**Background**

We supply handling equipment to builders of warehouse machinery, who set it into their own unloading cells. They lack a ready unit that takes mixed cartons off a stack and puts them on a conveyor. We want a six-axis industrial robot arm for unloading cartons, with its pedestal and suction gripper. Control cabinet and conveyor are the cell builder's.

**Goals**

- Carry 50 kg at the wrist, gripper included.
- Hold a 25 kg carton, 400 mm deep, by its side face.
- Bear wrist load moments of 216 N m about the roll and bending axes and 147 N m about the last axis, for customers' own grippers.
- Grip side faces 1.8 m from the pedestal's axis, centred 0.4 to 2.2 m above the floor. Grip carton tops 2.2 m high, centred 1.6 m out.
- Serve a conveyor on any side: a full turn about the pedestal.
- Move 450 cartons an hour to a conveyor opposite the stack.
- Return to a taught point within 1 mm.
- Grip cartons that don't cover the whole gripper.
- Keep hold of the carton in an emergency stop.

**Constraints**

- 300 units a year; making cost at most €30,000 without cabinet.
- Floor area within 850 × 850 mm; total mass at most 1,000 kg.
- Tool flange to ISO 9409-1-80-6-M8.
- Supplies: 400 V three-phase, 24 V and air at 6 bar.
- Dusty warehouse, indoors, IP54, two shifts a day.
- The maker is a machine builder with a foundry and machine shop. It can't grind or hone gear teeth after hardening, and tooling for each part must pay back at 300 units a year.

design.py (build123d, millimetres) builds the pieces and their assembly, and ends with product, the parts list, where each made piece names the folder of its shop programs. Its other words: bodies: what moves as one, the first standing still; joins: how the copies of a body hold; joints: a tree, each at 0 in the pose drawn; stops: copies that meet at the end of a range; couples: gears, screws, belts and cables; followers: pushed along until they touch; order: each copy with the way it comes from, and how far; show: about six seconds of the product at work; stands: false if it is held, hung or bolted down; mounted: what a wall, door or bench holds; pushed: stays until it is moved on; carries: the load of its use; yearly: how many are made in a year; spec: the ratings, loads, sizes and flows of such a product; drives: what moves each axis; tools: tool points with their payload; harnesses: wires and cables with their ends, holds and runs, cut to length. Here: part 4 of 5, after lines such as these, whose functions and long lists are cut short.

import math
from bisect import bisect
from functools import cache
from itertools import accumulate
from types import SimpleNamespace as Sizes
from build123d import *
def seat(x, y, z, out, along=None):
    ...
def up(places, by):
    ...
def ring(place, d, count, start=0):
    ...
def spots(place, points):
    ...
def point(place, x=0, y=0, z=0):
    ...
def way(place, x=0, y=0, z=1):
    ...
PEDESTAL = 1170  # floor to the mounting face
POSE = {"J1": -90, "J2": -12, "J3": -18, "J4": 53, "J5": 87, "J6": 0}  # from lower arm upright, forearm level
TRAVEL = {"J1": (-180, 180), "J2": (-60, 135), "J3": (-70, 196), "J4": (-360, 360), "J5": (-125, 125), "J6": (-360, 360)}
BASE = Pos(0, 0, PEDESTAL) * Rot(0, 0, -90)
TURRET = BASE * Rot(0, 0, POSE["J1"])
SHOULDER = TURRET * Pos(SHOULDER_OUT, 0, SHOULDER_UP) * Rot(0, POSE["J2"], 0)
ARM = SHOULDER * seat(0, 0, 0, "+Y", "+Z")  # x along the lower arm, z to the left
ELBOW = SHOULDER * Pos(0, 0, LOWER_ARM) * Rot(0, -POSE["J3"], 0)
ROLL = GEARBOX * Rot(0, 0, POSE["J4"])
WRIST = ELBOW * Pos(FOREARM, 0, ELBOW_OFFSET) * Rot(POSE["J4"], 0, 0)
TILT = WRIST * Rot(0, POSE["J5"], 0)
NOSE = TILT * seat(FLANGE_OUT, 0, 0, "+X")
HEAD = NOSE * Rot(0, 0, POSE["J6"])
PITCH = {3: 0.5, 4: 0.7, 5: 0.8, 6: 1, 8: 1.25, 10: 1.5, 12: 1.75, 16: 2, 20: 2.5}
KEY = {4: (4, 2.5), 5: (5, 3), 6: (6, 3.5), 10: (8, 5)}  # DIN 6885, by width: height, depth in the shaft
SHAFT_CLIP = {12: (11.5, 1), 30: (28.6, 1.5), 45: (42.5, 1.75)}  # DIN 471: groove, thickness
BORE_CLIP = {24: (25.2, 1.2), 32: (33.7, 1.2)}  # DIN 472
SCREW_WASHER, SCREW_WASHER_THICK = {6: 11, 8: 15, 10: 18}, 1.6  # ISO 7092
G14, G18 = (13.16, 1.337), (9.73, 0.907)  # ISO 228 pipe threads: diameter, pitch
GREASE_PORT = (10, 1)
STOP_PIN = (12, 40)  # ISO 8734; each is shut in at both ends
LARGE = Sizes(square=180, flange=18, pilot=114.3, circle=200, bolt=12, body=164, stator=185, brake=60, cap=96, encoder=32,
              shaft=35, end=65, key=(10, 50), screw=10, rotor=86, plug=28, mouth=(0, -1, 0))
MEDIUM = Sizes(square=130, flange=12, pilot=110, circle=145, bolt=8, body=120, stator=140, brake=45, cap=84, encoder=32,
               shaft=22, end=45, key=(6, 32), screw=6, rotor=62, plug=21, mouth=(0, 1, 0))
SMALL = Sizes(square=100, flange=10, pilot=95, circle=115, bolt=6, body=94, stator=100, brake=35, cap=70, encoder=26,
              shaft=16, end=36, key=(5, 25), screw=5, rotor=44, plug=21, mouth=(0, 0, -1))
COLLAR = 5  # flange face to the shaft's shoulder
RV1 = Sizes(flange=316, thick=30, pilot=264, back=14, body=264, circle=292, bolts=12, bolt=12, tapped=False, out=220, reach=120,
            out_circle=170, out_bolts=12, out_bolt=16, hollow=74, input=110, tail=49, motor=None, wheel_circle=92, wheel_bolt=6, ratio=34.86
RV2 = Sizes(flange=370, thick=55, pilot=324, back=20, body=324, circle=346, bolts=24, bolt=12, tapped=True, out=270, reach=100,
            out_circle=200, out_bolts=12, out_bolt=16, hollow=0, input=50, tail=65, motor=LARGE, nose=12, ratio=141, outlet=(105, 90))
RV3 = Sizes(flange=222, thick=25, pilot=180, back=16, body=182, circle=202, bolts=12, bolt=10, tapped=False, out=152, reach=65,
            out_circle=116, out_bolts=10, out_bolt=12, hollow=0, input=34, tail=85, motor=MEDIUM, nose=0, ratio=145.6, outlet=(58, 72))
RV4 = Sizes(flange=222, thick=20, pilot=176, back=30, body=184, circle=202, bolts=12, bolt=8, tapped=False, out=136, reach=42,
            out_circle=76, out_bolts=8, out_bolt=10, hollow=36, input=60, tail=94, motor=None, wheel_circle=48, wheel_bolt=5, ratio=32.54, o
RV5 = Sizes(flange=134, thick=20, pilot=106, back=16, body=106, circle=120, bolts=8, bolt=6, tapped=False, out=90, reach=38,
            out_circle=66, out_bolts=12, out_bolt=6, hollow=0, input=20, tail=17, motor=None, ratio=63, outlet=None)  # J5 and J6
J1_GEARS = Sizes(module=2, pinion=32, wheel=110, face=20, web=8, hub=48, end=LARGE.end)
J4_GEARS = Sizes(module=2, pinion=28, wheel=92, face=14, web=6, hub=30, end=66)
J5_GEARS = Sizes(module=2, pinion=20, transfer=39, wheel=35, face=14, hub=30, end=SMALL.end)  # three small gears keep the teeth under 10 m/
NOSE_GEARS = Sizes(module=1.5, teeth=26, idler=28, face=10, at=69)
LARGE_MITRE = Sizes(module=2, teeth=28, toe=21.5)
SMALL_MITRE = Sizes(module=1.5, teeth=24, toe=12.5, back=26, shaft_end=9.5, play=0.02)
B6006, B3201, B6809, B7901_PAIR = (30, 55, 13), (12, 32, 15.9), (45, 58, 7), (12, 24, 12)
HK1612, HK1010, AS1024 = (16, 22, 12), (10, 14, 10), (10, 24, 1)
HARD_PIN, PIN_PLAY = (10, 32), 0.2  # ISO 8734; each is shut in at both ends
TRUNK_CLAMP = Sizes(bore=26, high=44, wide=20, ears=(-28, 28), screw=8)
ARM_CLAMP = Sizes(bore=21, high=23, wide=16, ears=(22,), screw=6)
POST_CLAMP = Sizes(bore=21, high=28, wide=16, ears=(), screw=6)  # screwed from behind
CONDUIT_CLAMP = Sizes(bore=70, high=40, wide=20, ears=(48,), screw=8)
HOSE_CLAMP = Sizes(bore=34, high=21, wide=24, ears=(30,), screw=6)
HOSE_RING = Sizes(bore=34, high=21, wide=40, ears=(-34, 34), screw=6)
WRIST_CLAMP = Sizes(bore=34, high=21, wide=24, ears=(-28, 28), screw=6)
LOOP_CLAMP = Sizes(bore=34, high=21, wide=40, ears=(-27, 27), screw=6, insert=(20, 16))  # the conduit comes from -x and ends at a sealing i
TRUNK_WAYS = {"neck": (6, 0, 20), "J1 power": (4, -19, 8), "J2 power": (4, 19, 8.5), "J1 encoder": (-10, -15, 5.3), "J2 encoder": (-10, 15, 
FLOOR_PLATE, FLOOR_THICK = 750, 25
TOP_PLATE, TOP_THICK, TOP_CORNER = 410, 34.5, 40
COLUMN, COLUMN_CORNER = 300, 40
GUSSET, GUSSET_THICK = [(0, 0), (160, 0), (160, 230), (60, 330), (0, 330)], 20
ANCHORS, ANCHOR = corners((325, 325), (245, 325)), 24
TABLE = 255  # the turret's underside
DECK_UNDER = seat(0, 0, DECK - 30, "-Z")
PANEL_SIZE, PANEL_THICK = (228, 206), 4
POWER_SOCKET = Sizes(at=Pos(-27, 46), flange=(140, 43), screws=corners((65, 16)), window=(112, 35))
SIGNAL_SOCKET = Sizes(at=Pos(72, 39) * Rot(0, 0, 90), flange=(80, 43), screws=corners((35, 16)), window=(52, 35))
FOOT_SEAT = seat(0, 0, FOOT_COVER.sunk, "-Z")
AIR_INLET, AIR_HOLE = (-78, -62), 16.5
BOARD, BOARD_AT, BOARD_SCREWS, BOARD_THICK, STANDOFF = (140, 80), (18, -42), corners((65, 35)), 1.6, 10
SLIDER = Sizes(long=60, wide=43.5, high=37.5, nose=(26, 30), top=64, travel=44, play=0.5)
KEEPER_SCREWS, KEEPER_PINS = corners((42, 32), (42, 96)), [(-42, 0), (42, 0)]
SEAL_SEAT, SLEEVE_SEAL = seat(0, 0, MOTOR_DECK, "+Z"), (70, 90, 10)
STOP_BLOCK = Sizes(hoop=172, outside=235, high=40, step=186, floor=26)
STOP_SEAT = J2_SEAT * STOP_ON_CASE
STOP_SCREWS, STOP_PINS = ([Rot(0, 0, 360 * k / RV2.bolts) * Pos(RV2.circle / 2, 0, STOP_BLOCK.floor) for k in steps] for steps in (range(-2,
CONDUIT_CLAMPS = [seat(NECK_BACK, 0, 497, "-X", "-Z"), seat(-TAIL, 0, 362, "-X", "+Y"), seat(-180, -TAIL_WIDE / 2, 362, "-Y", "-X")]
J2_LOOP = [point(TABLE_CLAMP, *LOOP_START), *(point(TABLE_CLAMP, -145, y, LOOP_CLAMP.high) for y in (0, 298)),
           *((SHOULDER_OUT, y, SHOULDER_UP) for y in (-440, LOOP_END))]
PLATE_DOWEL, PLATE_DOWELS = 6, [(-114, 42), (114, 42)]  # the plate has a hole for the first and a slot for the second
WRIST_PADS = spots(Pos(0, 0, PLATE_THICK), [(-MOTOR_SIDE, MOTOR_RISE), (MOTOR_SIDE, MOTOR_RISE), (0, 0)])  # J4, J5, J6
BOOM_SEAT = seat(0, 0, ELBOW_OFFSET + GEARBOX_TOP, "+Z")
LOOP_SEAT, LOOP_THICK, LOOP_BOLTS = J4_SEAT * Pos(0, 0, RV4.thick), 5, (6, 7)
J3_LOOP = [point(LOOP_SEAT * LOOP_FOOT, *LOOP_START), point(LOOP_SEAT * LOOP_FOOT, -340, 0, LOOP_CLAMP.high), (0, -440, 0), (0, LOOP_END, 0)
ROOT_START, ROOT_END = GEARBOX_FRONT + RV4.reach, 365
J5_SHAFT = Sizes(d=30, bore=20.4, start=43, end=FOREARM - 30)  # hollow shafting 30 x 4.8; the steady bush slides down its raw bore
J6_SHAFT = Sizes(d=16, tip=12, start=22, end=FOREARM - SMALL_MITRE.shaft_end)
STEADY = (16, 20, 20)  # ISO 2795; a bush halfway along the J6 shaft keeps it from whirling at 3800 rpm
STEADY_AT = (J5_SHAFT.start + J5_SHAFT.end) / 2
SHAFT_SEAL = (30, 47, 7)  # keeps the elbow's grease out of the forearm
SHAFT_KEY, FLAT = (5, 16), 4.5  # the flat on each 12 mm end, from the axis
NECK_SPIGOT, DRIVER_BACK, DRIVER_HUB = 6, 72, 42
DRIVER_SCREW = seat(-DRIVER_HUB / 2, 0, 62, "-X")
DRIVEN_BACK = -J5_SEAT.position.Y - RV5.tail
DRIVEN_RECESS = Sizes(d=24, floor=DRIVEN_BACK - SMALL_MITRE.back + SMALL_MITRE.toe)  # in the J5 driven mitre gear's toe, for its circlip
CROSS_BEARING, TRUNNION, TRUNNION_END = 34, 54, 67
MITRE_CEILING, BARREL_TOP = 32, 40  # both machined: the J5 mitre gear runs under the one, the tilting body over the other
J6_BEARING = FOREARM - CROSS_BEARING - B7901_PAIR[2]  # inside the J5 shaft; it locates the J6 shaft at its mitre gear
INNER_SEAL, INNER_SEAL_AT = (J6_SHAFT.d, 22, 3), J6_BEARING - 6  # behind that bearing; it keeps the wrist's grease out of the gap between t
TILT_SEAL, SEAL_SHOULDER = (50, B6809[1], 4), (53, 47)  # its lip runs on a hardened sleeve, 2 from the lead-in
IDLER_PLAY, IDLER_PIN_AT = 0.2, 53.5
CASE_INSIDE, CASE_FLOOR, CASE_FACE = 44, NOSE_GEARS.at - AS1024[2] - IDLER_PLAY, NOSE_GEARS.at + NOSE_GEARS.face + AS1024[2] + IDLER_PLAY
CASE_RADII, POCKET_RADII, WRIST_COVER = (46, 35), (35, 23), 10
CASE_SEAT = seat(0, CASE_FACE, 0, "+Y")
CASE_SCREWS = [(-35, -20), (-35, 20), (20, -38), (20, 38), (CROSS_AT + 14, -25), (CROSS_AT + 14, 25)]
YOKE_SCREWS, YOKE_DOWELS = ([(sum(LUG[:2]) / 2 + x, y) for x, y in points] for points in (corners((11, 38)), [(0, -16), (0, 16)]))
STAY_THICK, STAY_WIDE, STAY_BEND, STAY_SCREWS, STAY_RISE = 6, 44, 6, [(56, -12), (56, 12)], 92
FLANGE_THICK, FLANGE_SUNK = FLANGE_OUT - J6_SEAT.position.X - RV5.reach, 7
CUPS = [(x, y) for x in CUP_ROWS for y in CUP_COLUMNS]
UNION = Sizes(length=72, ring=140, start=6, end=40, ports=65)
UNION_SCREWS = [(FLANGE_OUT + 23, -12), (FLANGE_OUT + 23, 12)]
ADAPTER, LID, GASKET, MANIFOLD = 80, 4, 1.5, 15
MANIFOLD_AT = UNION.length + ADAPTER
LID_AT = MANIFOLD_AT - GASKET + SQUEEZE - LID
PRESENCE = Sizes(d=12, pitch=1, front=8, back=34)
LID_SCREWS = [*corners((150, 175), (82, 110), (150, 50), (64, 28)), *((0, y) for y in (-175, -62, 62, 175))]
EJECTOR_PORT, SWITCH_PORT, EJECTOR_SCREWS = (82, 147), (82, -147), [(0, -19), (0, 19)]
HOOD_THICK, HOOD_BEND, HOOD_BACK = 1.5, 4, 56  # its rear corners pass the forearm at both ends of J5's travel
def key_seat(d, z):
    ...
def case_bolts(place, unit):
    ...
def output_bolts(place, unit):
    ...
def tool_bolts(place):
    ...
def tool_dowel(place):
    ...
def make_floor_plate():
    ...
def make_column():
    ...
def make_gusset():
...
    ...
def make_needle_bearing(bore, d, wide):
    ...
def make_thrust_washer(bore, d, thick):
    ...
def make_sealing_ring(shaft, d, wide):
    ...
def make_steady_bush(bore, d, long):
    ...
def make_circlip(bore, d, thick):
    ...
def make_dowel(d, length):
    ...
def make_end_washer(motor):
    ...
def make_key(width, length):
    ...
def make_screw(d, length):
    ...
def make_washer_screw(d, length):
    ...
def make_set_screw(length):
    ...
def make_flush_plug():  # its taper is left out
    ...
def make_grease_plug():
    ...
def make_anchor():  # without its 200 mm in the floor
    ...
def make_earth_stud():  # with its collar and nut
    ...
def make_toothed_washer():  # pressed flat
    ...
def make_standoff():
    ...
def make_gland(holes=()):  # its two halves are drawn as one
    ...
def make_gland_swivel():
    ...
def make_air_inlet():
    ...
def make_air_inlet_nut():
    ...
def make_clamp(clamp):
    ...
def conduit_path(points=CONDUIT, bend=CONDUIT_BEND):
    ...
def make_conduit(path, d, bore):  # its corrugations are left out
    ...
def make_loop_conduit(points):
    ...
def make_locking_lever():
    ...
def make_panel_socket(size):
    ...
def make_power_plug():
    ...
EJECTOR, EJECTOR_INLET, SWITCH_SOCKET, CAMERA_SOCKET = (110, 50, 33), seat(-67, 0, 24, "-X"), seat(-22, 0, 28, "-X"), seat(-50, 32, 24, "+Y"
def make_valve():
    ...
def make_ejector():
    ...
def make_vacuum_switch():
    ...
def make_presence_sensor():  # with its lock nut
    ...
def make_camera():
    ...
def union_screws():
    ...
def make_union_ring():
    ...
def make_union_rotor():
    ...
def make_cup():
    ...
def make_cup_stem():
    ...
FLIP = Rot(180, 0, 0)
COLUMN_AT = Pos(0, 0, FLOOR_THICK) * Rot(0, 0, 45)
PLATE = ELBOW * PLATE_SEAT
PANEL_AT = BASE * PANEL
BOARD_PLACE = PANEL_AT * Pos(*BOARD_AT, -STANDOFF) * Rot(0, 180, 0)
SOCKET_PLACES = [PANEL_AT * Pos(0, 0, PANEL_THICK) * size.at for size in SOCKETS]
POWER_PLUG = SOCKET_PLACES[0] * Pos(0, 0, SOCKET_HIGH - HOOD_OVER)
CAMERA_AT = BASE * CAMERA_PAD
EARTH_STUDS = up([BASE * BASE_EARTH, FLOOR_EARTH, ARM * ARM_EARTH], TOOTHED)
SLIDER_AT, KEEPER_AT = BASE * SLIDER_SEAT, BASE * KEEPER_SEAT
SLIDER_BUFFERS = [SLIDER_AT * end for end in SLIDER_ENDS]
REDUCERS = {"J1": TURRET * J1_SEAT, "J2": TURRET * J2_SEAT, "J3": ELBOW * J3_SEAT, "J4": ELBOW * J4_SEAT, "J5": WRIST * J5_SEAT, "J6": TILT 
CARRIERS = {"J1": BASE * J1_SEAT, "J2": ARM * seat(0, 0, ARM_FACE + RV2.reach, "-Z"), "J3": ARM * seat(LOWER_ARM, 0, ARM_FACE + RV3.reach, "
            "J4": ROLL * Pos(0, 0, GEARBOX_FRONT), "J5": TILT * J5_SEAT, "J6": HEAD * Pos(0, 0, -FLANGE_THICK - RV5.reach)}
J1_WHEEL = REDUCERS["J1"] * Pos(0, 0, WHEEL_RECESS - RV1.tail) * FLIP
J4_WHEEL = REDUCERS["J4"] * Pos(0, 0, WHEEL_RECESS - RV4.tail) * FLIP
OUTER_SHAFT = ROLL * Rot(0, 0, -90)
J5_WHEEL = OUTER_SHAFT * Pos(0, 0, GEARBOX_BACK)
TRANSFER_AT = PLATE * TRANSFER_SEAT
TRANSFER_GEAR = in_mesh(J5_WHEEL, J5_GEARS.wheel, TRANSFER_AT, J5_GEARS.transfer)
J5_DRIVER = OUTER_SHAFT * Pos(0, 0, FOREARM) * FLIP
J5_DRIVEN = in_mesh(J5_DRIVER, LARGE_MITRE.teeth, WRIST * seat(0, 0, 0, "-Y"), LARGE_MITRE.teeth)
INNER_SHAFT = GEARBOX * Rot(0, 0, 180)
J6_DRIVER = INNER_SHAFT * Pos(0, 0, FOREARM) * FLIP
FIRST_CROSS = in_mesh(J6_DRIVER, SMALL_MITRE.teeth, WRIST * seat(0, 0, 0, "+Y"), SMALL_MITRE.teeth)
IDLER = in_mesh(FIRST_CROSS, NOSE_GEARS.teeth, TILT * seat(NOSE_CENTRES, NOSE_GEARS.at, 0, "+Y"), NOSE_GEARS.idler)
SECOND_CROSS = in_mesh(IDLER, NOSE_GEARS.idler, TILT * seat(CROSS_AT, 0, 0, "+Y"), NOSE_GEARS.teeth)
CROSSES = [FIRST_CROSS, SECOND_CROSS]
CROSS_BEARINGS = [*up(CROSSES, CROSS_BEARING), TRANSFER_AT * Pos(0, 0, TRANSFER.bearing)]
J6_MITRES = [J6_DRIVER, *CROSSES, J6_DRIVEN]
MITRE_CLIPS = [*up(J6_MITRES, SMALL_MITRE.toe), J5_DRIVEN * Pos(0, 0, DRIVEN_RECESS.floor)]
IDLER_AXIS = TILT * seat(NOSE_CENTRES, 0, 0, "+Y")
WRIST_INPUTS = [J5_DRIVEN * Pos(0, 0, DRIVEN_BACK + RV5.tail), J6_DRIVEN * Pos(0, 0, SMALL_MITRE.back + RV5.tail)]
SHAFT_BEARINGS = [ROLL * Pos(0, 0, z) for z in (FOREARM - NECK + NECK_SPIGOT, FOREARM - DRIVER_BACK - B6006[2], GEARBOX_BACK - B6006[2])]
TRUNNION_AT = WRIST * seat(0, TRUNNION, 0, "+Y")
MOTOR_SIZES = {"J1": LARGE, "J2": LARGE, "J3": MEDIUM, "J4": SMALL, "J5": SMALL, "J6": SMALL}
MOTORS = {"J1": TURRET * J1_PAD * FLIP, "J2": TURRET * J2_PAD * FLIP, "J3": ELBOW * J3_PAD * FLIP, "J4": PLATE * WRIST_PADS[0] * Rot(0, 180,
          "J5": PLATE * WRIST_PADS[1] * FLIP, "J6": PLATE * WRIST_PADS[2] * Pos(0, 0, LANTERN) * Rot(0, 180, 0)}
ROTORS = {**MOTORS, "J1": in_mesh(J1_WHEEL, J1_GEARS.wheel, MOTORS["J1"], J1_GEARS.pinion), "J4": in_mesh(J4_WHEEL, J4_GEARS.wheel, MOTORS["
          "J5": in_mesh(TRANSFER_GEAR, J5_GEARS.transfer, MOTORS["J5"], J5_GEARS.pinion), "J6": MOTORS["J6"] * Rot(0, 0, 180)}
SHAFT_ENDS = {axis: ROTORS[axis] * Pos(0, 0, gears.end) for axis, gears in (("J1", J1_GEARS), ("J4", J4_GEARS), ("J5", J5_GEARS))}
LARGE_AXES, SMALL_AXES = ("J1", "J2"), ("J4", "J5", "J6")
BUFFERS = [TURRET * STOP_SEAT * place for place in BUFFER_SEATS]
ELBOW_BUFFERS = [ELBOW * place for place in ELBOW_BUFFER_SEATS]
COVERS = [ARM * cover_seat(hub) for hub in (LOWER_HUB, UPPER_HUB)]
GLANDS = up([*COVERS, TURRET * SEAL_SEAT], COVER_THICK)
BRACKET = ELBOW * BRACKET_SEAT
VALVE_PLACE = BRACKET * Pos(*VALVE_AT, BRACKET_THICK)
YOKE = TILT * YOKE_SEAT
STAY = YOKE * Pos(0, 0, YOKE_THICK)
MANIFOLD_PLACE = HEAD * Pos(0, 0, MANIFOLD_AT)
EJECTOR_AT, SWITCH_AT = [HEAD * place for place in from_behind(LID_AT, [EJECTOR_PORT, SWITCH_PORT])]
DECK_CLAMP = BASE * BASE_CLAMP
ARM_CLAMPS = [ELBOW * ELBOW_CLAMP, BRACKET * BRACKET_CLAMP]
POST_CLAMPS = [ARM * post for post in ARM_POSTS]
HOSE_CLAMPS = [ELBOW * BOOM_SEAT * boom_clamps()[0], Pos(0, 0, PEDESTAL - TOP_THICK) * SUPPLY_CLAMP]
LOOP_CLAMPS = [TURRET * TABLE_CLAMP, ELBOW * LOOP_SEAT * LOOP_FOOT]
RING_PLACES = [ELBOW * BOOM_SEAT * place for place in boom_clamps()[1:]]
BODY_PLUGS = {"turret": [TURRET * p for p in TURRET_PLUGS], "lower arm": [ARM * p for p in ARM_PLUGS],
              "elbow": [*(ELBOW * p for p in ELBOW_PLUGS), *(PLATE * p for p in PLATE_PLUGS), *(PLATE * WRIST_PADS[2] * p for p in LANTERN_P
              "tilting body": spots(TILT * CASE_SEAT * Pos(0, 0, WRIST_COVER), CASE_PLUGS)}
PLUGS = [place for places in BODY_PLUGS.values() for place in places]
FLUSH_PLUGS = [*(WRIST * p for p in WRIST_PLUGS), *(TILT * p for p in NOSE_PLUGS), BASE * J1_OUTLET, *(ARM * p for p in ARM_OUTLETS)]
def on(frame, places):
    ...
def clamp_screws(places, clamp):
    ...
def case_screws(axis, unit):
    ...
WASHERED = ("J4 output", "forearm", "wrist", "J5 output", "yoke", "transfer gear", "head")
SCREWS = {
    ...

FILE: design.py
    "wrist cover": ("tilting body", 4, 20, spots(TILT * CASE_SEAT * Pos(0, 0, WRIST_COVER), CASE_SCREWS)),
    "J6 case": ("tilting body", 6, 30, case_screws("J6", RV5)),
    "stay": ("tilting body", 6, 16, spots(STAY * Pos(0, 0, STAY_THICK), STAY_SCREWS + UNION_SCREWS)),
    "stay clamp": ("tilting body", 6, 12, clamp_screws([STAY * STAY_CLAMP], WRIST_CLAMP)),
    "J6 output": ("head", 6, 20, output_bolts(HEAD * Pos(0, 0, -FLANGE_SUNK), RV5)),
    "head": ("head", 8, 180, tool_bolts(MANIFOLD_PLACE * Pos(0, 0, MANIFOLD))),
    "lid": ("head", 5, 12, on(HEAD, from_behind(LID_AT, LID_SCREWS))),
    "ejector": ("head", 5, 45, spots(EJECTOR_AT * Pos(0, 0, EJECTOR[2]), EJECTOR_SCREWS)),
    "hood": ("head", 4, 10, up(on(MANIFOLD_PLACE, hood_screws()), HOOD_THICK)),
}


def screws(d, length, washer=False):
    make = make_washer_screw if washer else make_screw
    return [place * make(d, length) for job, (_, *size, places) in SCREWS.items() if size == [d, length] and (job in WASHERED) == washer for place in places]


def screw_name(job):
    return "{} M{}x{}".format("Washer screw" if job in WASHERED else "Screw", *SCREWS[job][1:3])


def each(piece, places):
    return [place * piece for place in places]


def at_axes(table, axes):
    return [table[axis] for axis in axes]


def bearing_places(unit, *axes):
    return [REDUCERS[axis] * Pos(0, 0, z) for axis in axes for z in main_bearings(unit)[3]]


def reducer_seals(unit, *axes):
    return each(make_lip_seal(unit.out, unit.out + 10, 6), up(at_axes(REDUCERS, axes), unit.reach - 12))


def motor_key_place(axis):
    return ROTORS[axis] * key_seat(MOTOR_SIZES[axis].shaft, motor_key(MOTOR_SIZES[axis]))


SHAFT_KEYS = [*(OUTER_SHAFT * key_seat(J5_SHAFT.d, z) for z in J5_KEYS), INNER_SHAFT * key_seat(J6_SHAFT.d, J6_KEY)]

if __name__ == "__main__":
    assembly = Compound(children=[
        Location() * make_floor_plate(),  # Floor plate-1
        *each(make_anchor(), spots(Pos(0, 0, FLOOR_THICK), ANCHORS)),  # Anchor
        COLUMN_AT * make_column(),  # Column-1
        *each(make_gusset(), [place * seat(0, GUSSET_THICK / 2, 0, "-Y") for place in ring(COLUMN_AT, COLUMN, 4)]),  # Gusset
        Pos(0, 0, PEDESTAL - TOP_THICK) * make_top_plate(),  # Top plate-1

        BASE * make_base(),  # Base-1
        BASE * DECK_UNDER * FLIP * make_cable_sleeve(),  # Cable sleeve-1
        BASE * FOOT_SEAT * make_base_cover(),  # Base cover-1
        PANEL_AT * make_connector_plate(),  # Connector plate-1
        SOCKET_PLACES[0] * make_panel_socket(POWER_SOCKET),  # Power socket-1
        POWER_PLUG * make_power_plug(),  # Power plug-1
        SOCKET_PLACES[0] * make_locking_lever(),  # Locking lever-1
        SOCKET_PLACES[1] * make_panel_socket(SIGNAL_SOCKET),  # Signal socket-1
        PANEL_AT * Pos(*AIR_INLET, PANEL_THICK) * make_air_inlet(),  # Air inlet-1
        PANEL_AT * Pos(*AIR_INLET, 0) * FLIP * make_air_inlet_nut(),  # Air inlet nut-1
        *each(make_standoff(), spots(BOARD_PLACE * FLIP, BOARD_SCREWS)),  # Standoff
        BOARD_PLACE * make_battery_board(),  # Battery board-1
        *each(make_earth_stud(), EARTH_STUDS),  # Earth stud
        *each(make_toothed_washer(), EARTH_STUDS),  # Toothed washer
        CAMERA_AT * make_camera(),  # Depth camera-1
        SLIDER_AT * make_stop_slider(),  # Stop slider-1
        *each(make_slider_buffer(), SLIDER_BUFFERS),  # Slider buffer
        KEEPER_AT * make_stop_keeper(),  # Stop keeper-1
        *each(make_dowel(*STOP_PIN), up(spots(KEEPER_AT, KEEPER_PINS) + on(TURRET * STOP_SEAT, up(STOP_PINS, -STOP_BLOCK.floor)), -STOP_PIN[1] / 2)),  # Stop dowel

        REDUCERS["J1"] * make_reducer_case(RV1),  # J1 reducer case-1
        CARRIERS["J1"] * make_reducer_carrier(RV1),  # J1 reducer carrier-1
        REDUCERS["J1"] * make_reducer_input(RV1),  # J1 reducer input-1
        *each(make_main_bearing(RV1), bearing_places(RV1, "J1")),  # J1 reducer bearing
        *reducer_seals(RV1, "J1"),  # J1 reducer seal
        J1_WHEEL * make_j1_centre_gear(),  # J1 centre gear-1
        ROTORS["J1"] * make_j1_pinion(),  # J1 pinion-1
        SHAFT_ENDS["J1"] * make_end_washer(LARGE),  # Large end washer-1
        TURRET * make_turret(),  # Turret-1
        TURRET * SEAL_SEAT * Pos(0, 0, -SLEEVE_SEAL[2]) * make_lip_seal(*SLEEVE_SEAL),  # Sleeve seal-1
        TURRET * SEAL_SEAT * make_sleeve_cap(),  # Sleeve cap-1
        GLANDS[2] * make_gland(TRUNK_WAYS.values()),  # Trunk gland-1
        *each(make_motor_stator(LARGE), at_axes(MOTORS, LARGE_AXES)),  # Large motor stator
        *each(make_motor_rotor(LARGE), at_axes(ROTORS, LARGE_AXES)),  # Large motor rotor
        *each(make_motor_brake(LARGE), at_axes(MOTORS, LARGE_AXES)),  # Large motor brake
        *each(make_motor_encoder(LARGE), at_axes(MOTORS, LARGE_AXES)),  # Large motor encoder
        *each(make_key(*LARGE.key), map(motor_key_place, LARGE_AXES)),  # Large motor key
        REDUCERS["J2"] * make_reducer_case(RV2),  # J2 reducer case-1
        CARRIERS["J2"] * make_reducer_carrier(RV2),  # J2 reducer carrier-1
        ROTORS["J2"] * Pos(0, 0, COLLAR + RV2.tail) * make_reducer_input(RV2),  # J2 reducer input-1
        *each(make_main_bearing(RV2), bearing_places(RV2, "J2")),  # J2 reducer bearing
        *reducer_seals(RV2, "J2"),  # J2 reducer seal
        TURRET * STOP_SEAT * make_stop_block(),  # Stop block-1
        *each(make_buffer(), BUFFERS),  # Buffer
        TURRET * make_conduit(conduit_path(), CONDUIT_CLAMP.bore, CONDUIT_CLAMP.bore - 8),  # Conduit-1
        TURRET * make_loop_conduit(J2_LOOP),  # Shoulder conduit-1
        ELBOW * make_loop_conduit(J3_LOOP),  # Elbow conduit-1
        *each(make_clamp(LOOP_CLAMP), LOOP_CLAMPS),  # Loop clamp
        *each(make_clamp(CONDUIT_CLAMP), on(TURRET, CONDUIT_CLAMPS)),  # Conduit clamp
        DECK_CLAMP * make_clamp(TRUNK_CLAMP),  # Trunk clamp-1
        *each(make_clamp(ARM_CLAMP), ARM_CLAMPS),  # Harness clamp

        ARM * make_lower_arm(),  # Lower arm-1
        COVERS[0] * make_shoulder_cover(),  # Shoulder cover-1
        COVERS[1] * make_elbow_cover(),  # Elbow cover-1
        *each(make_gland(), GLANDS[:2]),  # Gland
        *each(make_gland_swivel(), GLANDS[:2]),  # Gland swivel
        *each(make_clamp(POST_CLAMP), POST_CLAMPS),  # Post clamp

        REDUCERS["J3"] * make_reducer_case(RV3),  # J3 reducer case-1
        CARRIERS["J3"] * make_reducer_carrier(RV3),  # J3 reducer carrier-1
        ROTORS["J3"] * Pos(0, 0, COLLAR + RV3.tail) * make_reducer_input(RV3),  # J3 reducer input-1
        *each(make_main_bearing(RV3), bearing_places(RV3, "J3")),  # J3 reducer bearing
        *reducer_seals(RV3, "J3"),  # J3 reducer seal
        MOTORS["J3"] * make_motor_stator(MEDIUM),  # Medium motor stator-1
        ROTORS["J3"] * make_motor_rotor(MEDIUM),  # Medium motor rotor-1
        MOTORS["J3"] * make_motor_brake(MEDIUM),  # Medium motor brake-1
        MOTORS["J3"] * make_motor_encoder(MEDIUM),  # Medium motor encoder-1
        motor_key_place("J3") * make_key(*MEDIUM.key),  # Medium motor key-1
        ELBOW * make_elbow_housing(),  # Elbow housing-1
        *each(make_elbow_buffer(), ELBOW_BUFFERS),  # Elbow buffer
        ELBOW * LOOP_SEAT * make_loop_bracket(),  # Loop bracket-1
        PLATE * make_motor_plate(),  # Motor plate-1
        PLATE * WRIST_PADS[2] * make_motor_lantern(),  # Motor lantern-1
        *each(make_motor_stator(SMALL), at_axes(MOTORS, SMALL_AXES)),  # Small motor stator
        *each(make_motor_rotor(SMALL), at_axes(ROTORS, SMALL_AXES)),  # Small motor rotor
        *each(make_motor_brake(SMALL), at_axes(MOTORS, SMALL_AXES)),  # Small motor brake
        *each(make_motor_encoder(SMALL), at_axes(MOTORS, SMALL_AXES)),  # Small motor encoder
        *each(make_key(*SMALL.key), map(motor_key_place, SMALL_AXES)),  # Small motor key
        *each(make_end_washer(SMALL), at_axes(SHAFT_ENDS, ("J4", "J5"))),  # Small end washer
        ROTORS["J4"] * make_j4_pinion(),  # J4 pinion-1
        J4_WHEEL * make_j4_centre_gear(),  # J4 centre gear-1
        ROTORS["J5"] * make_j5_pinion(),  # J5 pinion-1
        TRANSFER_GEAR * make_transfer_gear(),  # Transfer gear-1
        TRANSFER_AT * make_transfer_stud(),  # Transfer stud-1
        J5_WHEEL * make_j5_wheel(),  # J5 wheel-1
        ROTORS["J6"] * Pos(0, 0, COLLAR) * make_coupling(),  # Coupling-1
        *each(make_set_screw(8), on(ROTORS["J6"] * Pos(0, 0, COLLAR), coupling_screws())),  # Set screw
        REDUCERS["J4"] * make_reducer_case(RV4),  # J4 reducer case-1
        CARRIERS["J4"] * make_reducer_carrier(RV4),  # J4 reducer carrier-1
        REDUCERS["J4"] * make_reducer_input(RV4),  # J4 reducer input-1
        *each(make_main_bearing(RV4), bearing_places(RV4, "J4")),  # J4 reducer bearing
        *reducer_seals(RV4, "J4"),  # J4 reducer seal
        ELBOW * LOOP_SEAT * make_boom_post(),  # Boom post-1
        ELBOW * BOOM_SEAT * make_hose_boom(),  # Hose boom-1
        *each(make_clamp(HOSE_CLAMP), HOSE_CLAMPS),  # Hose clamp
        *each(make_clamp(HOSE_RING), RING_PLACES),  # Hose ring
        BRACKET * make_valve_bracket(),  # Valve bracket-1
        VALVE_PLACE * make_valve(),  # Valve-1

        ROLL * Pos(0, 0, ROOT_START) * make_forearm_root(),  # Forearm root-1
        ROLL * Pos(0, 0, ROOT_END) * make_forearm(),  # Forearm-1
        OUTER_SHAFT * make_j5_shaft(),  # J5 shaft-1
        ROLL * Pos(0, 0, ROOT_START) * make_lip_seal(*SHAFT_SEAL),  # Shaft seal-1
        ROLL * seat(0, 0, INNER_SEAL_AT + INNER_SEAL[2], "-Z") * make_sealing_ring(*INNER_SEAL),  # Inner shaft seal-1
        ROLL * Pos(0, 0, STEADY_AT) * make_steady_bush(*STEADY),  # Steady bush-1
        INNER_SHAFT * make_j6_shaft(),  # J6 shaft-1
        *each(make_key(*SHAFT_KEY), SHAFT_KEYS),  # Shaft key
        *each(make_outer_ring(*B6006), SHAFT_BEARINGS),  # Shaft bearing outer
        *each(make_inner_ring(*B6006), SHAFT_BEARINGS),  # Shaft bearing inner
        SHAFT_BEARINGS[0] * Pos(0, 0, B6006[2]) * make_bearing_spacer(),  # Bearing spacer-1
        *each(make_circlip(SHAFT_CLIP[30][0], 36, SHAFT_CLIP[30][1]), [ROLL * Pos(0, 0, z) for z in J5_CLIPS]),  # Shaft circlip
        ROLL * Pos(0, 0, J5_SHAFT.start) * make_needle_bearing(*HK1612),  # Shaft needle bearing-1
        ROLL * Pos(0, 0, J6_BEARING) * make_outer_ring(*B7901_PAIR),  # Locating bearing outer-1
        ROLL * Pos(0, 0, J6_BEARING) * make_inner_ring(*B7901_PAIR),  # Locating bearing inner-1
        ROLL * Pos(0, 0, J6_BEARING + B7901_PAIR[2] + 0.05) * make_circlip(20.5, *BORE_CLIP[24]),  # Locating circlip-1

        WRIST * make_wrist_housing(),  # Wrist housing-1
        J5_DRIVER * make_mitre_gear(LARGE_MITRE, J5_SHAFT.d, DRIVER_HUB, DRIVER_BACK),  # J5 driving mitre gear-1
        J5_DRIVER * DRIVER_SCREW * make_set_screw(6),  # Mitre set screw-1

        J5_DRIVEN * make_mitre_gear(LARGE_MITRE, J6_SHAFT.tip, 30, DRIVEN_BACK, SMALL_MITRE.play, DRIVEN_RECESS),  # J5 driven mitre gear-1
        *each(make_mitre_gear(SMALL_MITRE, J6_SHAFT.tip, 26, SMALL_MITRE.back, SMALL_MITRE.play), J6_MITRES),  # J6 mitre gear
        *each(make_circlip(SHAFT_CLIP[12][0], 16, SHAFT_CLIP[12][1]), up(MITRE_CLIPS, -SHAFT_CLIP[12][1] - 0.05)),  # Mitre circlip
        *each(make_cross_shaft(), CROSSES),  # Cross shaft
        *each(make_mitre_spacer(), up([*CROSSES, J6_DRIVER], SMALL_MITRE.back)),  # Mitre spacer
        *each(make_outer_ring(*B3201), CROSS_BEARINGS),  # Cross bearing outer
        *each(make_inner_ring(*B3201), CROSS_BEARINGS),  # Cross bearing inner
        *each(make_circlip(27, *BORE_CLIP[32]), up(CROSS_BEARINGS, B3201[2] + 0.05)),  # Bore circlip
        IDLER * make_idler(),  # Idler-1
        IDLER * make_needle_bearing(*HK1010),  # Idler needle bearing-1
        IDLER_AXIS * Pos(0, 0, IDLER_PIN_AT) * make_dowel(*HARD_PIN),  # Idler pin-1
        *each(make_thrust_washer(*AS1024), [IDLER_AXIS * Pos(0, 0, z) for z in (CASE_FLOOR, CASE_FACE - AS1024[2])]),  # Thrust washer
        WRIST * seat(0, BARREL_TOP, 0, "+Y") * make_seal_sleeve(),  # Seal sleeve-1
        WRIST * seat(0, SEAL_SHOULDER[1] + TILT_SEAL[2], 0, "-Y") * make_lip_seal(*TILT_SEAL),  # Tilt seal-1
        TRUNNION_AT * make_outer_ring(*B6809),  # Tilt bearing outer-1
        TRUNNION_AT * make_inner_ring(*B6809),  # Tilt bearing inner-1
        TRUNNION_AT * Pos(0, 0, B6809[2] + 0.05) * make_circlip(SHAFT_CLIP[45][0], 51, SHAFT_CLIP[45][1]),  # Trunnion circlip-1
        TILT * make_tilting_body(),  # Tilting body-1
        TILT * CASE_SEAT * make_wrist_cover(),  # Wrist cover-1
        YOKE * make_yoke(),  # Yoke-1
        *each(make_reducer_case(RV5), at_axes(REDUCERS, ("J5", "J6"))),  # Wrist reducer case
        *each(make_reducer_carrier(RV5), at_axes(CARRIERS, ("J5", "J6"))),  # Wrist reducer carrier
        *each(make_reducer_input(RV5), WRIST_INPUTS),  # Wrist reducer input
        *each(make_main_bearing(RV5), bearing_places(RV5, "J5", "J6")),  # Wrist reducer bearing
        *reducer_seals(RV5, "J5", "J6"),  # Wrist reducer seal
        HEAD * make_tool_flange(),  # Tool flange-1
        *each(make_grease_plug(), PLUGS),  # Grease plug
        *each(make_flush_plug(), FLUSH_PLUGS),  # Flush plug
        *each(make_dowel(PLATE_DOWEL, 20), up(spots(PLATE, PLATE_DOWELS), -10)),  # Dowel
        *each(make_dowel(*HARD_PIN), up(spots(YOKE, YOKE_DOWELS), -HARD_PIN[1] / 2)),  # Yoke dowel

        *each(make_dowel(8, 16), [pin for z in (-9, UNION.length - 9, MANIFOLD_AT - 7) for pin in tool_dowel(HEAD * Pos(0, 0, z))]),  # Tool dowel
        STAY * make_torque_stay(),  # Torque stay-1
        STAY * STAY_CLAMP * make_clamp(WRIST_CLAMP),  # Wrist clamp-1
        NOSE * make_union_ring(),  # Rotary union ring-1
        HEAD * make_union_rotor(),  # Rotary union rotor-1
        HEAD * Pos(0, 0, UNION.length) * make_head_adapter(),  # Head adapter-1
        HEAD * Pos(0, 0, LID_AT) * make_manifold_lid(),  # Manifold lid-1
        MANIFOLD_PLACE * Pos(0, 0, -GASKET) * make_manifold_gasket(),  # Manifold gasket-1
        MANIFOLD_PLACE * make_manifold(),  # Manifold-1
        EJECTOR_AT * make_ejector(),  # Ejector-1
        SWITCH_AT * make_vacuum_switch(),  # Vacuum switch-1
        MANIFOLD_PLACE * Pos(0, 0, MANIFOLD) * make_presence_sensor(),  # Presence sensor-1
        *each(make_head_hood(), ring(HEAD * Pos(0, 0, HOOD_BACK), 0, 2)),  # Head hood
        *each(make_cup_stem(), spots(MANIFOLD_PLACE * Pos(0, 0, MANIFOLD), CUPS)),  # Cup stem
        *each(make_cup(), spots(MANIFOLD_PLACE * Pos(0, 0, MANIFOLD), CUPS)),  # Suction cup

        *screws(3, 6),  # Screw M3x6
        *screws(3, 8),  # Screw M3x8
        *screws(4, 8),  # Screw M4x8
        *screws(4, 10),  # Screw M4x10
        *screws(4, 20),  # Screw M4x20
        *screws(5, 10),  # Screw M5x10
        *screws(5, 12),  # Screw M5x12
        *screws(5, 16),  # Screw M5x16
        *screws(5, 45),  # Screw M5x45
        *screws(6, 12),  # Screw M6x12
        *screws(6, 16),  # Screw M6x16
        *screws(6, 20),  # Screw M6x20
        *screws(6, 25),  # Screw M6x25
        *screws(6, 30),  # Screw M6x30
        *screws(6, 40),  # Screw M6x40
        *screws(6, 60),  # Screw M6x60
        *screws(6, 80),  # Screw M6x80
        *screws(8, 16),  # Screw M8x16
        *screws(8, 25),  # Screw M8x25
        *screws(8, 35),  # Screw M8x35
        *screws(8, 40),  # Screw M8x40
        *screws(8, 45),  # Screw M8x45
        *screws(10, 20),  # Screw M10x20
        *screws(10, 30),  # Screw M10x30
        *screws(10, 40),  # Screw M10x40
        *screws(10, 45),  # Screw M10x45
        *screws(12, 35),  # Screw M12x35
        *screws(12, 45),  # Screw M12x45
        *screws(12, 55),  # Screw M12x55
        *screws(16, 50),  # Screw M16x50
        *screws(16, 55),  # Screw M16x55
        *screws(20, 70),  # Screw M20x70
        *screws(6, 20, washer=True),  # Washer screw M6x20
        *screws(8, 35, washer=True),  # Washer screw M8x35
        *screws(8, 40, washer=True),  # Washer screw M8x40
        *screws(8, 180, washer=True),  # Washer screw M8x180
        *screws(10, 30, washer=True),  # Washer screw M10x30
        *screws(10, 40, washer=True),  # Washer screw M10x40
    ])

# ---------------------------------------------------------------- the parts list

BLUE, BLACK = "#1c4cb0 paint", "black paint"
IRON, DUCTILE, A356, AL, S235, GEAR_STEEL = "cast iron", "ductile iron", "aluminium A356", "aluminium 6061-T6", "mild steel S235", "case-hardening steel 16MnCr5"
TEMPERED = "alloy steel 42CrMo4"
MADE = {
    (S235, BLACK): ["Column", "Gusset", "Top plate", "Hose boom", "Torque stay", "Valve bracket", "Loop bracket"],
    ("structural steel S355", BLUE): ["Stop block"],
    (S235, "zinc steel"): ["Buffer", "Slider buffer", "Elbow buffer"],
    (S235, "dark grey paint"): ["Floor plate"],
    (S235, BLUE): ["Connector plate", "Base cover", "Boom post"],
    (IRON, BLUE): ["Base"],
    (DUCTILE, BLUE): ["Turret", "Lower arm"],
    (A356, BLUE): ["Elbow housing", "Forearm", "Wrist housing", "Tilting body"],
    (AL, BLUE): ["Shoulder cover", "Elbow cover", "Sleeve cap", "Forearm root", "Yoke"],
    (AL, "black anodised"): ["Motor plate", "Motor lantern", "Head adapter", "Manifold", "Manifold lid"],
    (AL, "aluminium"): ["Wrist cover", "Bearing spacer"],
    ("aluminium 5052-H32", BLACK): ["Head hood"],
    # The motors' gears are finish hobbed in steel that is already tempered to 30 HRC, so no quench warps them; their flanks see 650 MPa at peak torque.
    # Hardened and honed ones want a machine that the shop lacks
    (TEMPERED, "phosphated steel"): ["J1 pinion", "J1 centre gear", "J4 pinion", "J4 centre gear", "J5 pinion", "Transfer gear", "J5 wheel"],
    (TEMPERED, "blackened steel"): ["Stop slider"],
    (GEAR_STEEL, "steel"): ["Cross shaft", "Idler"],
    ("bearing steel 100Cr6", "ground steel"): ["Seal sleeve"],
    ("steel C45", "steel"): ["Cable sleeve", "Mitre spacer", "Transfer stud"],
    ("hardened shaft steel", "ground steel"): ["J5 shaft", "J6 shaft"],
    ("steel C45", "blackened steel"): ["Tool flange", "Stop keeper"],
    ("rubber NBR", "black rubber"): ["Manifold gasket"],
    ("FR4", "green"): ["Battery board"],
}


def bought(name, finish, grams, material="steel", **more):
    return {"bought": name, "finish": finish, "grams": grams, "material": material, **more}


def threads(places, d, depth, pitch=None, male=False):
    return [{"male": male, "d": d, "pitch": pitch or PITCH[d], "from": point(place), "to": point(place, z=-depth)} for place in places]


def stud(d, depth, pitch=None):
    return threads([Location()], d, depth, pitch, male=True)


def motor_parts(size, motor, rating, kg):
    name = f"AC servo motor 400 V {rating}, with 24 V brake, absolute encoder and shaft seal"
    return {f"{size} motor stator": bought(name, BLACK, 600 * kg),
            f"{size} motor rotor": bought(name, "steel", 220 * kg, threads=threads([Pos(0, 0, motor.end - 0.5)], motor.screw, 3 * motor.screw)),
            f"{size} motor brake": bought(name, BLACK, 160 * kg),
            f"{size} motor encoder": bought(name, "dark grey plastic", 20 * kg, "aluminium"),
            f"{size} motor key": key_part(*motor.key)}


def key_part(width, length):
    return bought(f"feather key {width} x {KEY[width][0]} x {length}, round ends, C45", "steel", round(width * KEY[width][0] * length * 0.0075, 1))


def reducer_parts(label, unit, rating, kg, input_grams):
    name = f"cycloidal reducer {unit.flange} mm, {unit.ratio} to 1, {rating}, with main bearings and seals"
    case = threads(case_bolts(FLIP, unit), unit.bolt, unit.thick) if unit.tapped else []
    return {f"{label} reducer case": bought(name, BLUE if unit is RV4 else "blackened steel", 380 * kg, threads=case),
            f"{label} reducer carrier": bought(name, "steel", 538 * kg - input_grams, threads=threads(output_bolts(Pos(0, 0, unit.reach), unit), unit.out_bolt, carrier_thread(unit))),
            f"{label} reducer input": bought(name, "steel", input_grams, threads=threads(wheel_bolts(unit), unit.wheel_bolt, 15) if unit.hollow else []),
            f"{label} reducer bearing": bought(name, "ground steel", 40 * kg, "bearing steel"),
            f"{label} reducer seal": bought(name, "black rubber", 2 * kg, "rubber NBR")}


def bearing_parts(label, name, grams):
    return {f"{label} bearing {part}": bought(name, "ground steel", grams / 2, "bearing steel") for part in ("outer", "inner")}


def washer_screw_part(d, length):
    name = f"socket cap screw M{d}x{length}, class 12.9, with captive hardened washer {SCREW_WASHER[d]} x {SCREW_WASHER_THICK}"
    return bought(name, "blackened steel", round(0.0062 * d * d * (length + 2.5 * d)), threads=stud(d, length - SCREW_WASHER_THICK))


UNION_NAME = "rotary union with slip ring for ISO 9409-1-80-6-M8, one air way, five contacts 24 V 1 A"
SWIVEL_NAME = "split conduit clamp 34 mm in a swivel flange, turns without end, with gasket and O-ring, IP65"
CUP_NAME = "bellows suction cup 78 mm, 1.5 folds, polyurethane, G1/4 male with flow check valve, 170 N"
PIECES = {
    **{name: {"folder": name.lower().replace(" ", "_"), "material": material, "finish": finish} for (material, finish), names in MADE.items() for name in names},
    **motor_parts("Large", LARGE, "4.4 kW, 28.4 N m at 1500 rpm, 71 N m peak, 1.3 N m/A, wound for 4500 rpm", 23),
    **motor_parts("Medium", MEDIUM, "1.8 kW, 11.5 N m at 1500 rpm, 28.7 N m peak, 1.25 N m/A, wound for 4500 rpm", 11),
    **motor_parts("Small", SMALL, "1 kW, 3.18 N m at 3000 rpm, 9.5 N m peak, 1.14 N m/A, wound for 5000 rpm", 5.5),
    **reducer_parts("J1", RV1, "hollow, 1960 N m, 4900 N m peak", 44, 2500),
    **reducer_parts("J2", RV2, "3900 N m, 9800 N m peak", 62, 700),
    **reducer_parts("J3", RV3, "1225 N m, 3060 N m peak", 14, 470),
    **reducer_parts("J4", RV4, "hollow, 490 N m, 1225 N m peak", 14, 1550),
    **reducer_parts("Wrist", RV5, "245 N m, 612 N m peak", 3.8, 105),
    **bearing_parts("Shaft", "ball bearing 6006-2RS, 30 x 55 x 13", 116),
    **bearing_parts("Cross", "double-row angular contact ball bearing 3201, 12 x 32 x 15.9", 58),
    **bearing_parts("Tilt", "ball bearing 6809, 45 x 58 x 7", 40),
    **bearing_parts("Locating", "matched pair of angular contact ball bearings 7901, back to back, 12 x 24 x 12", 22),
    "Thrust washer": bought("hardened thrust washer AS1024, 10 x 24 x 1", "ground steel", 3, "bearing steel"),
    "Coupling": bought("metal bellows servo coupling 32 x 51, 10 N m, bores 16 with keyways, for 0.2 mm offset and 1 mm end float", "steel", 150,
                       threads=threads(coupling_screws(), 5, 8)),
    "Shaft needle bearing": bought("drawn cup needle bearing HK1612, 16 x 22 x 12", "ground steel", 12, "bearing steel"),
    "Idler needle bearing": bought("drawn cup needle bearing HK1010, 10 x 14 x 10", "ground steel", 4, "bearing steel"),
    "J5 driving mitre gear": bought("hardened mitre gear, module 2, 28 teeth, bore 30 with keyway", "steel", 200, threads=threads([DRIVER_SCREW], 5, 6)),
    "J5 driven mitre gear": bought("hardened mitre gear, module 2, 28 teeth, bore 12 with flat, recessed toe", "steel", 180),
    "J6 mitre gear": bought("hardened mitre gear, module 1.5, 24 teeth, bore 12 with flat", "steel", 60),
    "Shaft key": key_part(*SHAFT_KEY),
    "Shaft circlip": bought("shaft circlip DIN 471 30 x 1.5, groove 28.6 x 1.6", "blackened steel", 3, "spring steel", flexible=True),
    "Trunnion circlip": bought("spiral shaft circlip 45 x 1.75 without lugs, 51 outside, groove 42.5 x 1.85", "blackened steel", 8, "spring steel", flexible=True),
    "Mitre circlip": bought("shaft circlip DIN 471 12 x 1, groove 11.5 x 1.1", "blackened steel", 0.5, "spring steel", flexible=True),
    "Locating circlip": bought("bore circlip 24 x 1.2 without lugs, groove 25.2 x 1.3", "blackened steel", 1.4, "spring steel", flexible=True),
    "Bore circlip": bought("bore circlip DIN 472 32 x 1.2, groove 33.7 x 1.3", "blackened steel", 2, "spring steel", flexible=True),
    "Large end washer": bought("shaft end washer 45 x 4 for M10", "blackened steel", 47),
    "Small end washer": bought("shaft end washer 22 x 3 for M5", "blackened steel", 8),
    **dict.fromkeys(("Idler pin", "Yoke dowel"), bought("hardened and ground dowel pin ISO 8734 10 m6 x 32, 60 HRC", "ground steel", 20, "bearing steel")),
    "Stop dowel": bought("hardened and ground dowel pin ISO 8734 12 m6 x 40, 60 HRC", "ground steel", 35, "bearing steel"),
    "Tilt seal": bought("radial lip seal 50 x 58 x 4, NBR", "black rubber", 4, "rubber NBR"),
    "Sleeve seal": bought("radial lip seal 70 x 90 x 10, NBR", "black rubber", 40, "rubber NBR"),
    "Shaft seal": bought("radial lip seal 30 x 47 x 7, NBR", "black rubber", 12, "rubber NBR"),
    "Inner shaft seal": bought("radial lip seal G 16 x 22 x 3, NBR", "black rubber", 1.3, "rubber NBR"),
    "Steady bush": bought("sintered bronze bush 16 x 20 x 20", "bronze", 15, "sintered bronze"),
    "Grease plug": bought("screw plug DIN908 M10x1, steel, hexagon socket 5", "zinc steel", 7, threads=stud(GREASE_PORT[0], 8, GREASE_PORT[1])),
    "Flush plug": bought("taper screw plug DIN906 M10x1, steel, hexagon socket 5", "zinc steel", 4, threads=stud(GREASE_PORT[0], 8, GREASE_PORT[1])),
    "Anchor": bought("bonded anchor M24 with nut and washer", "zinc steel", 330),
    "Conduit": bought("flexible conduit, 70 outside, grey", "#77746e plastic", 600, "TPU"),
    **dict.fromkeys(("Shoulder conduit", "Elbow conduit"), bought("flexible corrugated conduit, 34 outside, 28 inside, hard polyurethane, black", "black plastic", 190, "TPU")),
    "Conduit clamp": bought("hinged conduit clamp 70 mm, M8", "#77746e plastic", 40, "PA6"),
    "Trunk clamp": bought(f"hinged, rubber-lined cable clamp up to {TRUNK_CLAMP.bore} mm, on a post, two M8", "black plastic", 24, "PA6"),
    "Harness clamp": bought(f"hinged, rubber-lined cable clamp up to {ARM_CLAMP.bore} mm, M6", "black plastic", 10, "PA6"),
    "Hose clamp": bought("hinged conduit clamp 34 mm, M6", "black plastic", 18, "PA6"),
    "Hose ring": bought("hinged conduit clamp 34 mm with wear crown, two M6 in steel sleeves", "black plastic", 70, "PA6"),
    "Wrist clamp": bought("hinged conduit clamp 34 mm, aluminium, with a swivel insert that lets the conduit turn, two M6", "black anodised", 55, "aluminium"),
    "Loop clamp": bought("hinged end clamp for 34 mm conduit, aluminium, with a sealing insert for a 20 mm bundle, two M6", "black anodised", 115, "aluminium"),
    "Post clamp": bought(f"hinged, rubber-lined cable clamp up to {POST_CLAMP.bore} mm, on a post with an M6 insert", "black plastic", 12, "PA6", threads=threads([FLIP], 6, 11)),
    "Gland": bought(SWIVEL_NAME, "black plastic", 50, "PA6"),
    "Gland swivel": bought(SWIVEL_NAME, "black plastic", 28, "PA6"),
    "Trunk gland": bought("split flange cable gland with a slit five-hole rubber insert (20, 8.5, 8 and twice 5.3 mm) and gasket, IP65", "black plastic", 70, "PA6"),
    "Power socket": bought("heavy-duty bulkhead socket size 24B, modular frame with earth contact; crimp modules: two of 4 contacts 830 V 40 A, "
                           "two of 8 contacts 400 V 16 A, a blank, one of 12 contacts 250 V 10 A", "grey paint", 380, "aluminium"),
    "Power plug": bought("heavy-duty hood size 24B, top entry M32, with the mating modules", "grey paint", 480, "aluminium"),
    "Locking lever": bought("locking lever for housings of size 24B, a stainless spring clip", "steel", 55, "spring steel"),
    "Signal socket": bought("heavy-duty bulkhead socket size 6B with locking lever, 24 crimp contacts, 250 V 10 A", "grey paint", 170, "aluminium"),
    "Air inlet": bought("push-in bulkhead fitting M16x1, 8 mm tube, 10 bar", "nickel", 40, "brass", threads=stud(16, 20, 1)),
    "Air inlet nut": bought("hex lock nut M16x1, 19 across flats, 2.5 high", "nickel", 3, "brass", threads=threads([Pos(0, 0, 2.5)], 16, 2.5, 1)),
    "Earth stud": bought("earthing stud M6 with collar and nut", "brass", 10, "brass", threads=stud(6, 10)),
    "Toothed washer": bought("toothed lock washer DIN 6798 A 6.4", "zinc steel", 0.4, "spring steel"),
    "Standoff": bought("hexagon standoff M3 x 10, tapped through", "nickel", 2, "brass", threads=threads([Pos(0, 0, STANDOFF)], 3, STANDOFF)),
    "Depth camera": bought("depth camera, power over Ethernet, 6 W", "black plastic", 450, "aluminium"),
    "Valve": bought("pneumatic solenoid valve 3/2, two coils 24 V 2 W, 8 mm ports, with sensor socket", "white plastic", 480, "aluminium"),
    "Ejector": bought("multistage vacuum ejector, 6 bar, 340 l/min, flange mounted, with filter, silencer, vacuum non-return valve and normally closed release valve 24 V 2 W",
                      "aluminium", 420, "aluminium"),
    "Vacuum switch": bought("vacuum sensor G1/8, 24 V, PNP output", "black plastic", 45, "brass", threads=stud(G18[0], 5, G18[1])),
    "Presence sensor": bought("photoelectric sensor M12x1 with background suppression, set to 50 mm, 24 V, PNP output, with lock nut and lead", "nickel", 25, "brass",
                              threads=stud(PRESENCE.d, PRESENCE.back, PRESENCE.pitch)),
    "Rotary union ring": bought(UNION_NAME, "aluminium", 900, "aluminium", threads=threads(union_screws(), 6, 12)),
    "Rotary union rotor": bought(UNION_NAME, "aluminium", 1200, "aluminium"),
    "Suction cup": bought(CUP_NAME, "#a9a562 rubber", 35, "TPU"),
    "Cup stem": bought(CUP_NAME, "black anodised", 35, "aluminium", threads=stud(G14[0], 8, G14[1])),
    "Set screw": {"bought": "ISO4026 M5x8"},
    "Mitre set screw": {"bought": "ISO4026 M5x6"},
    "Dowel": {"bought": "ISO2338 6x20"},
    "Tool dowel": {"bought": "ISO2338 8x16"},
    **{screw_name(job): washer_screw_part(d, length) if job in WASHERED else {"bought": f"ISO4762 M{d}x{length}"} for job, (_, d, length, _) in SCREWS.items()},
}


def copies(name, *numbers):
    return [f"{name}-{k}" for k in numbers]


def several(name, count):
    return copies(name, *range(1, count + 1))


def screw_names():
    names, counts = {}, {}
    for job, (*_, places) in SCREWS.items():
        name = screw_name(job)
        done = counts.get(name, 0)
        names[job], counts[name] = copies(name, *range(done + 1, done + len(places) + 1)), done + len(places)
    return names


SCREW_NAMES = screw_names()
MOTOR_COPY = {"J1": ("Large", 1), "J2": ("Large", 2), "J3": ("Medium", 1), "J4": ("Small", 1), "J5": ("Small", 2), "J6": ("Small", 3)}


def motor_copies(axis, *parts):
    return ["{} motor {part}-{}".format(*MOTOR_COPY[axis], part=part) for part in parts or ("stator", "brake", "encoder")]


def reducer_copies(axis, *parts):
    label, k = {"J5": ("Wrist", 1), "J6": ("Wrist", 2)}.get(axis, (axis, 1))
    if parts:
        return [f"{label} reducer {part}-{k}" for part in parts]
    return [*reducer_copies(axis, "case", "seal"), *copies(f"{label} reducer bearing", 2 * k - 1, 2 * k)]


def bearing(label, k):
    return [f"{label} bearing outer-{k}", f"{label} bearing inner-{k}"]


# ---------------------------------------------------------------- what moves

BODIES = {
    "frame": ["Floor plate-1"],
    "J1 stop": ["Stop slider-1", *several("Slider buffer", 2)],
    "turret": ["Turret-1", *reducer_copies("J1"), *reducer_copies("J2"), *motor_copies("J1"), *motor_copies("J2"), "Sleeve seal-1", *several("Buffer", 2),
               "Stop block-1", "Conduit-1", *several("Conduit clamp", 3), "Sleeve cap-1", "Trunk gland-1", "Loop clamp-1", "Shoulder conduit-1", "Gland swivel-1",
               *copies("Stop dowel", 3, 4)],
    "lower arm": ["Lower arm-1", *reducer_copies("J2", "carrier"), *reducer_copies("J3", "carrier"), "Shoulder cover-1", "Elbow cover-1", *several("Gland", 2),
                  *several("Post clamp", 2), "Earth stud-3", "Toothed washer-3", *copies("Flush plug", 6, 7)],
    "elbow": ["Elbow housing-1", *reducer_copies("J3"), *reducer_copies("J4"), *(c for axis in ("J3", *SMALL_AXES) for c in motor_copies(axis)), "Motor plate-1",
              "Motor lantern-1", "Shaft bearing outer-3", "Hose boom-1", "Hose clamp-1", *several("Hose ring", 2), "Valve bracket-1", "Valve-1",
              *several("Harness clamp", 2), *several("Dowel", 2), *several("Elbow buffer", 2), "Loop bracket-1", "Loop clamp-2", "Elbow conduit-1", "Gland swivel-2",
              "Transfer stud-1", "Cross bearing inner-3", "Boom post-1"],
    "forearm": ["Forearm-1", "Forearm root-1", "Wrist housing-1", *reducer_copies("J4", "carrier"), *reducer_copies("J5"), *several("Shaft bearing outer", 2),
                "Shaft seal-1", "Bearing spacer-1", "Cross bearing outer-1", "Bore circlip-1", "Tilt bearing inner-1", "Trunnion circlip-1", *several("Flush plug", 2),
                "Seal sleeve-1"],
    "tilting body": ["Tilting body-1", "Yoke-1", "Wrist cover-1", *reducer_copies("J5", "carrier"), *reducer_copies("J6"), "Cross bearing outer-2", "Bore circlip-2",
                     "Tilt bearing outer-1", "Tilt seal-1", "Idler pin-1", *several("Thrust washer", 2), *several("Yoke dowel", 2), *copies("Flush plug", 3, 4),
                     "Torque stay-1", "Wrist clamp-1", "Rotary union ring-1"],
    "head": ["Tool flange-1", *reducer_copies("J6", "carrier"), *several("Tool dowel", 3), "Rotary union rotor-1", "Head adapter-1", "Manifold lid-1", "Manifold gasket-1",
             "Presence sensor-1", "Manifold-1", "Ejector-1", "Vacuum switch-1", *several("Head hood", 2), *several("Cup stem", len(CUPS)), *several("Suction cup", len(CUPS))],
    "J1 input": [*reducer_copies("J1", "input"), "J1 centre gear-1"],
    "J1 rotor": [*motor_copies("J1", "rotor", "key"), "J1 pinion-1", "Large end washer-1"],
    "J2 rotor": [*motor_copies("J2", "rotor", "key"), *reducer_copies("J2", "input")],
    "J3 rotor": [*motor_copies("J3", "rotor", "key"), *reducer_copies("J3", "input")],
    "J4 input": [*reducer_copies("J4", "input"), "J4 centre gear-1"],
    "J4 rotor": [*motor_copies("J4", "rotor", "key"), "J4 pinion-1", "Small end washer-1"],
    "J5 rotor": [*motor_copies("J5", "rotor", "key"), "J5 pinion-1", "Small end washer-2"],
    "transfer gear": ["Transfer gear-1", "Cross bearing outer-3", "Bore circlip-3"],
    "J5 shaft": ["J5 shaft-1", "J5 wheel-1", "J5 driving mitre gear-1", *several("Shaft key", 2), *several("Shaft bearing inner", 3), *several("Shaft circlip", 4),
                 "Shaft needle bearing-1", "Locating bearing outer-1", "Locating circlip-1", "Steady bush-1", "Inner shaft seal-1", "Mitre set screw-1"],
    "J5 input": [*reducer_copies("J5", "input"), "J5 driven mitre gear-1", "Mitre circlip-5"],
    "J6 rotor": [*motor_copies("J6", "rotor", "key"), "Coupling-1", *several("Set screw", 2), "J6 shaft-1", "Shaft key-3", "J6 mitre gear-1",
                 "Locating bearing inner-1", "Mitre spacer-3", "Mitre circlip-1"],
    "first cross shaft": ["Cross shaft-1", "J6 mitre gear-2", "Mitre spacer-1", "Mitre circlip-2", "Cross bearing inner-1"],
    "idler": ["Idler-1", "Idler needle bearing-1"],
    "second cross shaft": ["Cross shaft-2", "J6 mitre gear-3", "Mitre spacer-2", "Mitre circlip-3", "Cross bearing inner-2"],
    "J6 input": [*reducer_copies("J6", "input"), "J6 mitre gear-4", "Mitre circlip-4"],
}
for job, (body, *_) in SCREWS.items():
    BODIES[body] += SCREW_NAMES[job]
for k, body in enumerate((body for body, places in BODY_PLUGS.items() for _ in places), 1):
    BODIES[body].append(f"Grease plug-{k}")


def hinge(name, parent, place, moves=None):
    limits = {"range": [end - POSE[name] for end in TRAVEL[name]]} if name in TRAVEL else {}
    return {"name": name, "type": "hinge", "on": parent, "moves": moves or name, "at": point(place), "axis": way(place), **limits}


# J1 to J3 have buffered stops, which bear their drives' peak torque. A hit at full speed folds the steel buffer, which is then renewed.
# The controller limits the wrist axes, and keeps the head clear of turret and pedestal.
JOINTS = [
    hinge("J1", "frame", BASE * Pos(0, 0, TABLE), "turret"),
    hinge("J2", "turret", SHOULDER * seat(0, 0, 0, "+Y"), "lower arm"),
    hinge("J3", "lower arm", ELBOW * seat(0, 0, 0, "-Y"), "elbow"),
    hinge("J4", "elbow", REDUCERS["J4"], "forearm"),
    hinge("J5", "forearm", WRIST * seat(0, 0, 0, "+Y"), "tilting body"),
    hinge("J6", "tilting body", NOSE, "head"),
    hinge("J1 input", "turret", REDUCERS["J1"]), hinge("J4 input", "elbow", REDUCERS["J4"]),
    *(hinge(f"{axis} rotor", "turret" if axis in LARGE_AXES else "elbow", place) for axis, place in MOTORS.items()),
    hinge("transfer gear", "elbow", CROSS_BEARINGS[2]), hinge("J5 shaft", "forearm", SHAFT_BEARINGS[0]), hinge("J5 input", "forearm", REDUCERS["J5"]),
    hinge("first cross shaft", "forearm", FIRST_CROSS * Pos(0, 0, CROSS_BEARING)), hinge("idler", "tilting body", IDLER),
    hinge("second cross shaft", "tilting body", SECOND_CROSS * Pos(0, 0, CROSS_BEARING)), hinge("J6 input", "tilting body", REDUCERS["J6"]),
    {"name": "J1 stop", "type": "slide", "on": "frame", "moves": "J1 stop", "at": point(SLIDER_AT, z=SLIDER.high / 2), "axis": way(SLIDER_AT, 0, 1, 0),
     "range": [-SLIDER.travel, SLIDER.travel]},
]


def reduced(follows, axis, ratio):
    return {"follows": follows, "drive": axis, "ratio": ratio, "between": reducer_copies(axis, "input", "carrier"), "unit": True}


def geared(follows, drive, ratio, *between):
    return {"follows": follows, "drive": drive, "ratio": ratio, "between": between}


# The J5 motor also turns with J4, and the J6 motor with J4 and J5; each couple gives only its own axis's share
COUPLES = [
    reduced("J1 input", "J1", -RV1.ratio), geared("J1 rotor", "J1 input", -J1_GEARS.wheel / J1_GEARS.pinion, "J1 pinion-1", "J1 centre gear-1"),
    reduced("J2 rotor", "J2", -RV2.ratio),
    reduced("J3 rotor", "J3", -RV3.ratio),
    reduced("J4 input", "J4", RV4.ratio), geared("J4 rotor", "J4 input", -J4_GEARS.wheel / J4_GEARS.pinion, "J4 pinion-1", "J4 centre gear-1"),
    reduced("J5 input", "J5", -RV5.ratio), geared("J5 shaft", "J5 input", 1, "J5 driving mitre gear-1", "J5 driven mitre gear-1"),
    geared("transfer gear", "J5 shaft", -J5_GEARS.wheel / J5_GEARS.transfer, "Transfer gear-1", "J5 wheel-1"),
    geared("J5 rotor", "transfer gear", -J5_GEARS.transfer / J5_GEARS.pinion, "J5 pinion-1", "Transfer gear-1"),
    reduced("J6 input", "J6", RV5.ratio), geared("second cross shaft", "J6 input", -1, "J6 mitre gear-3", "J6 mitre gear-4"),
    geared("idler", "second cross shaft", -NOSE_GEARS.teeth / NOSE_GEARS.idler, "Idler-1", "Cross shaft-2"),
    geared("first cross shaft", "idler", -NOSE_GEARS.idler / NOSE_GEARS.teeth, "Cross shaft-1", "Idler-1"),
    geared("J6 rotor", "first cross shaft", 1, "J6 mitre gear-1", "J6 mitre gear-2"),
]

# At the joint: motor torque x ratio x 0.8, or the reducer's rating where that is less. The controller corrects the wrist's coupling.
# The motors run above their rated speed only for the moments of a move: J1 3600, J2 4180, J3 4320 rpm, where their back EMF is 330 V at most.
# J6's motor turns with J4 as well as with J5
RATINGS = {"J1": (1960, 4900, 180), "J2": (3200, 8000, 178), "J3": (1225, 3060, 178), "J4": (270, 810, 250), "J5": (245, 612, 250), "J6": (160, 475, 360)}
DRIVES = [{"joint": axis, "by": motor_copies(axis, "stator", "rotor"), "rated": rated, "peak": peak, "speed": speed, "brake": True,
           **{"J5": {"with": "J4"}, "J6": {"with": "J5"}}.get(axis, {})} for axis, (rated, peak, speed) in RATINGS.items()]
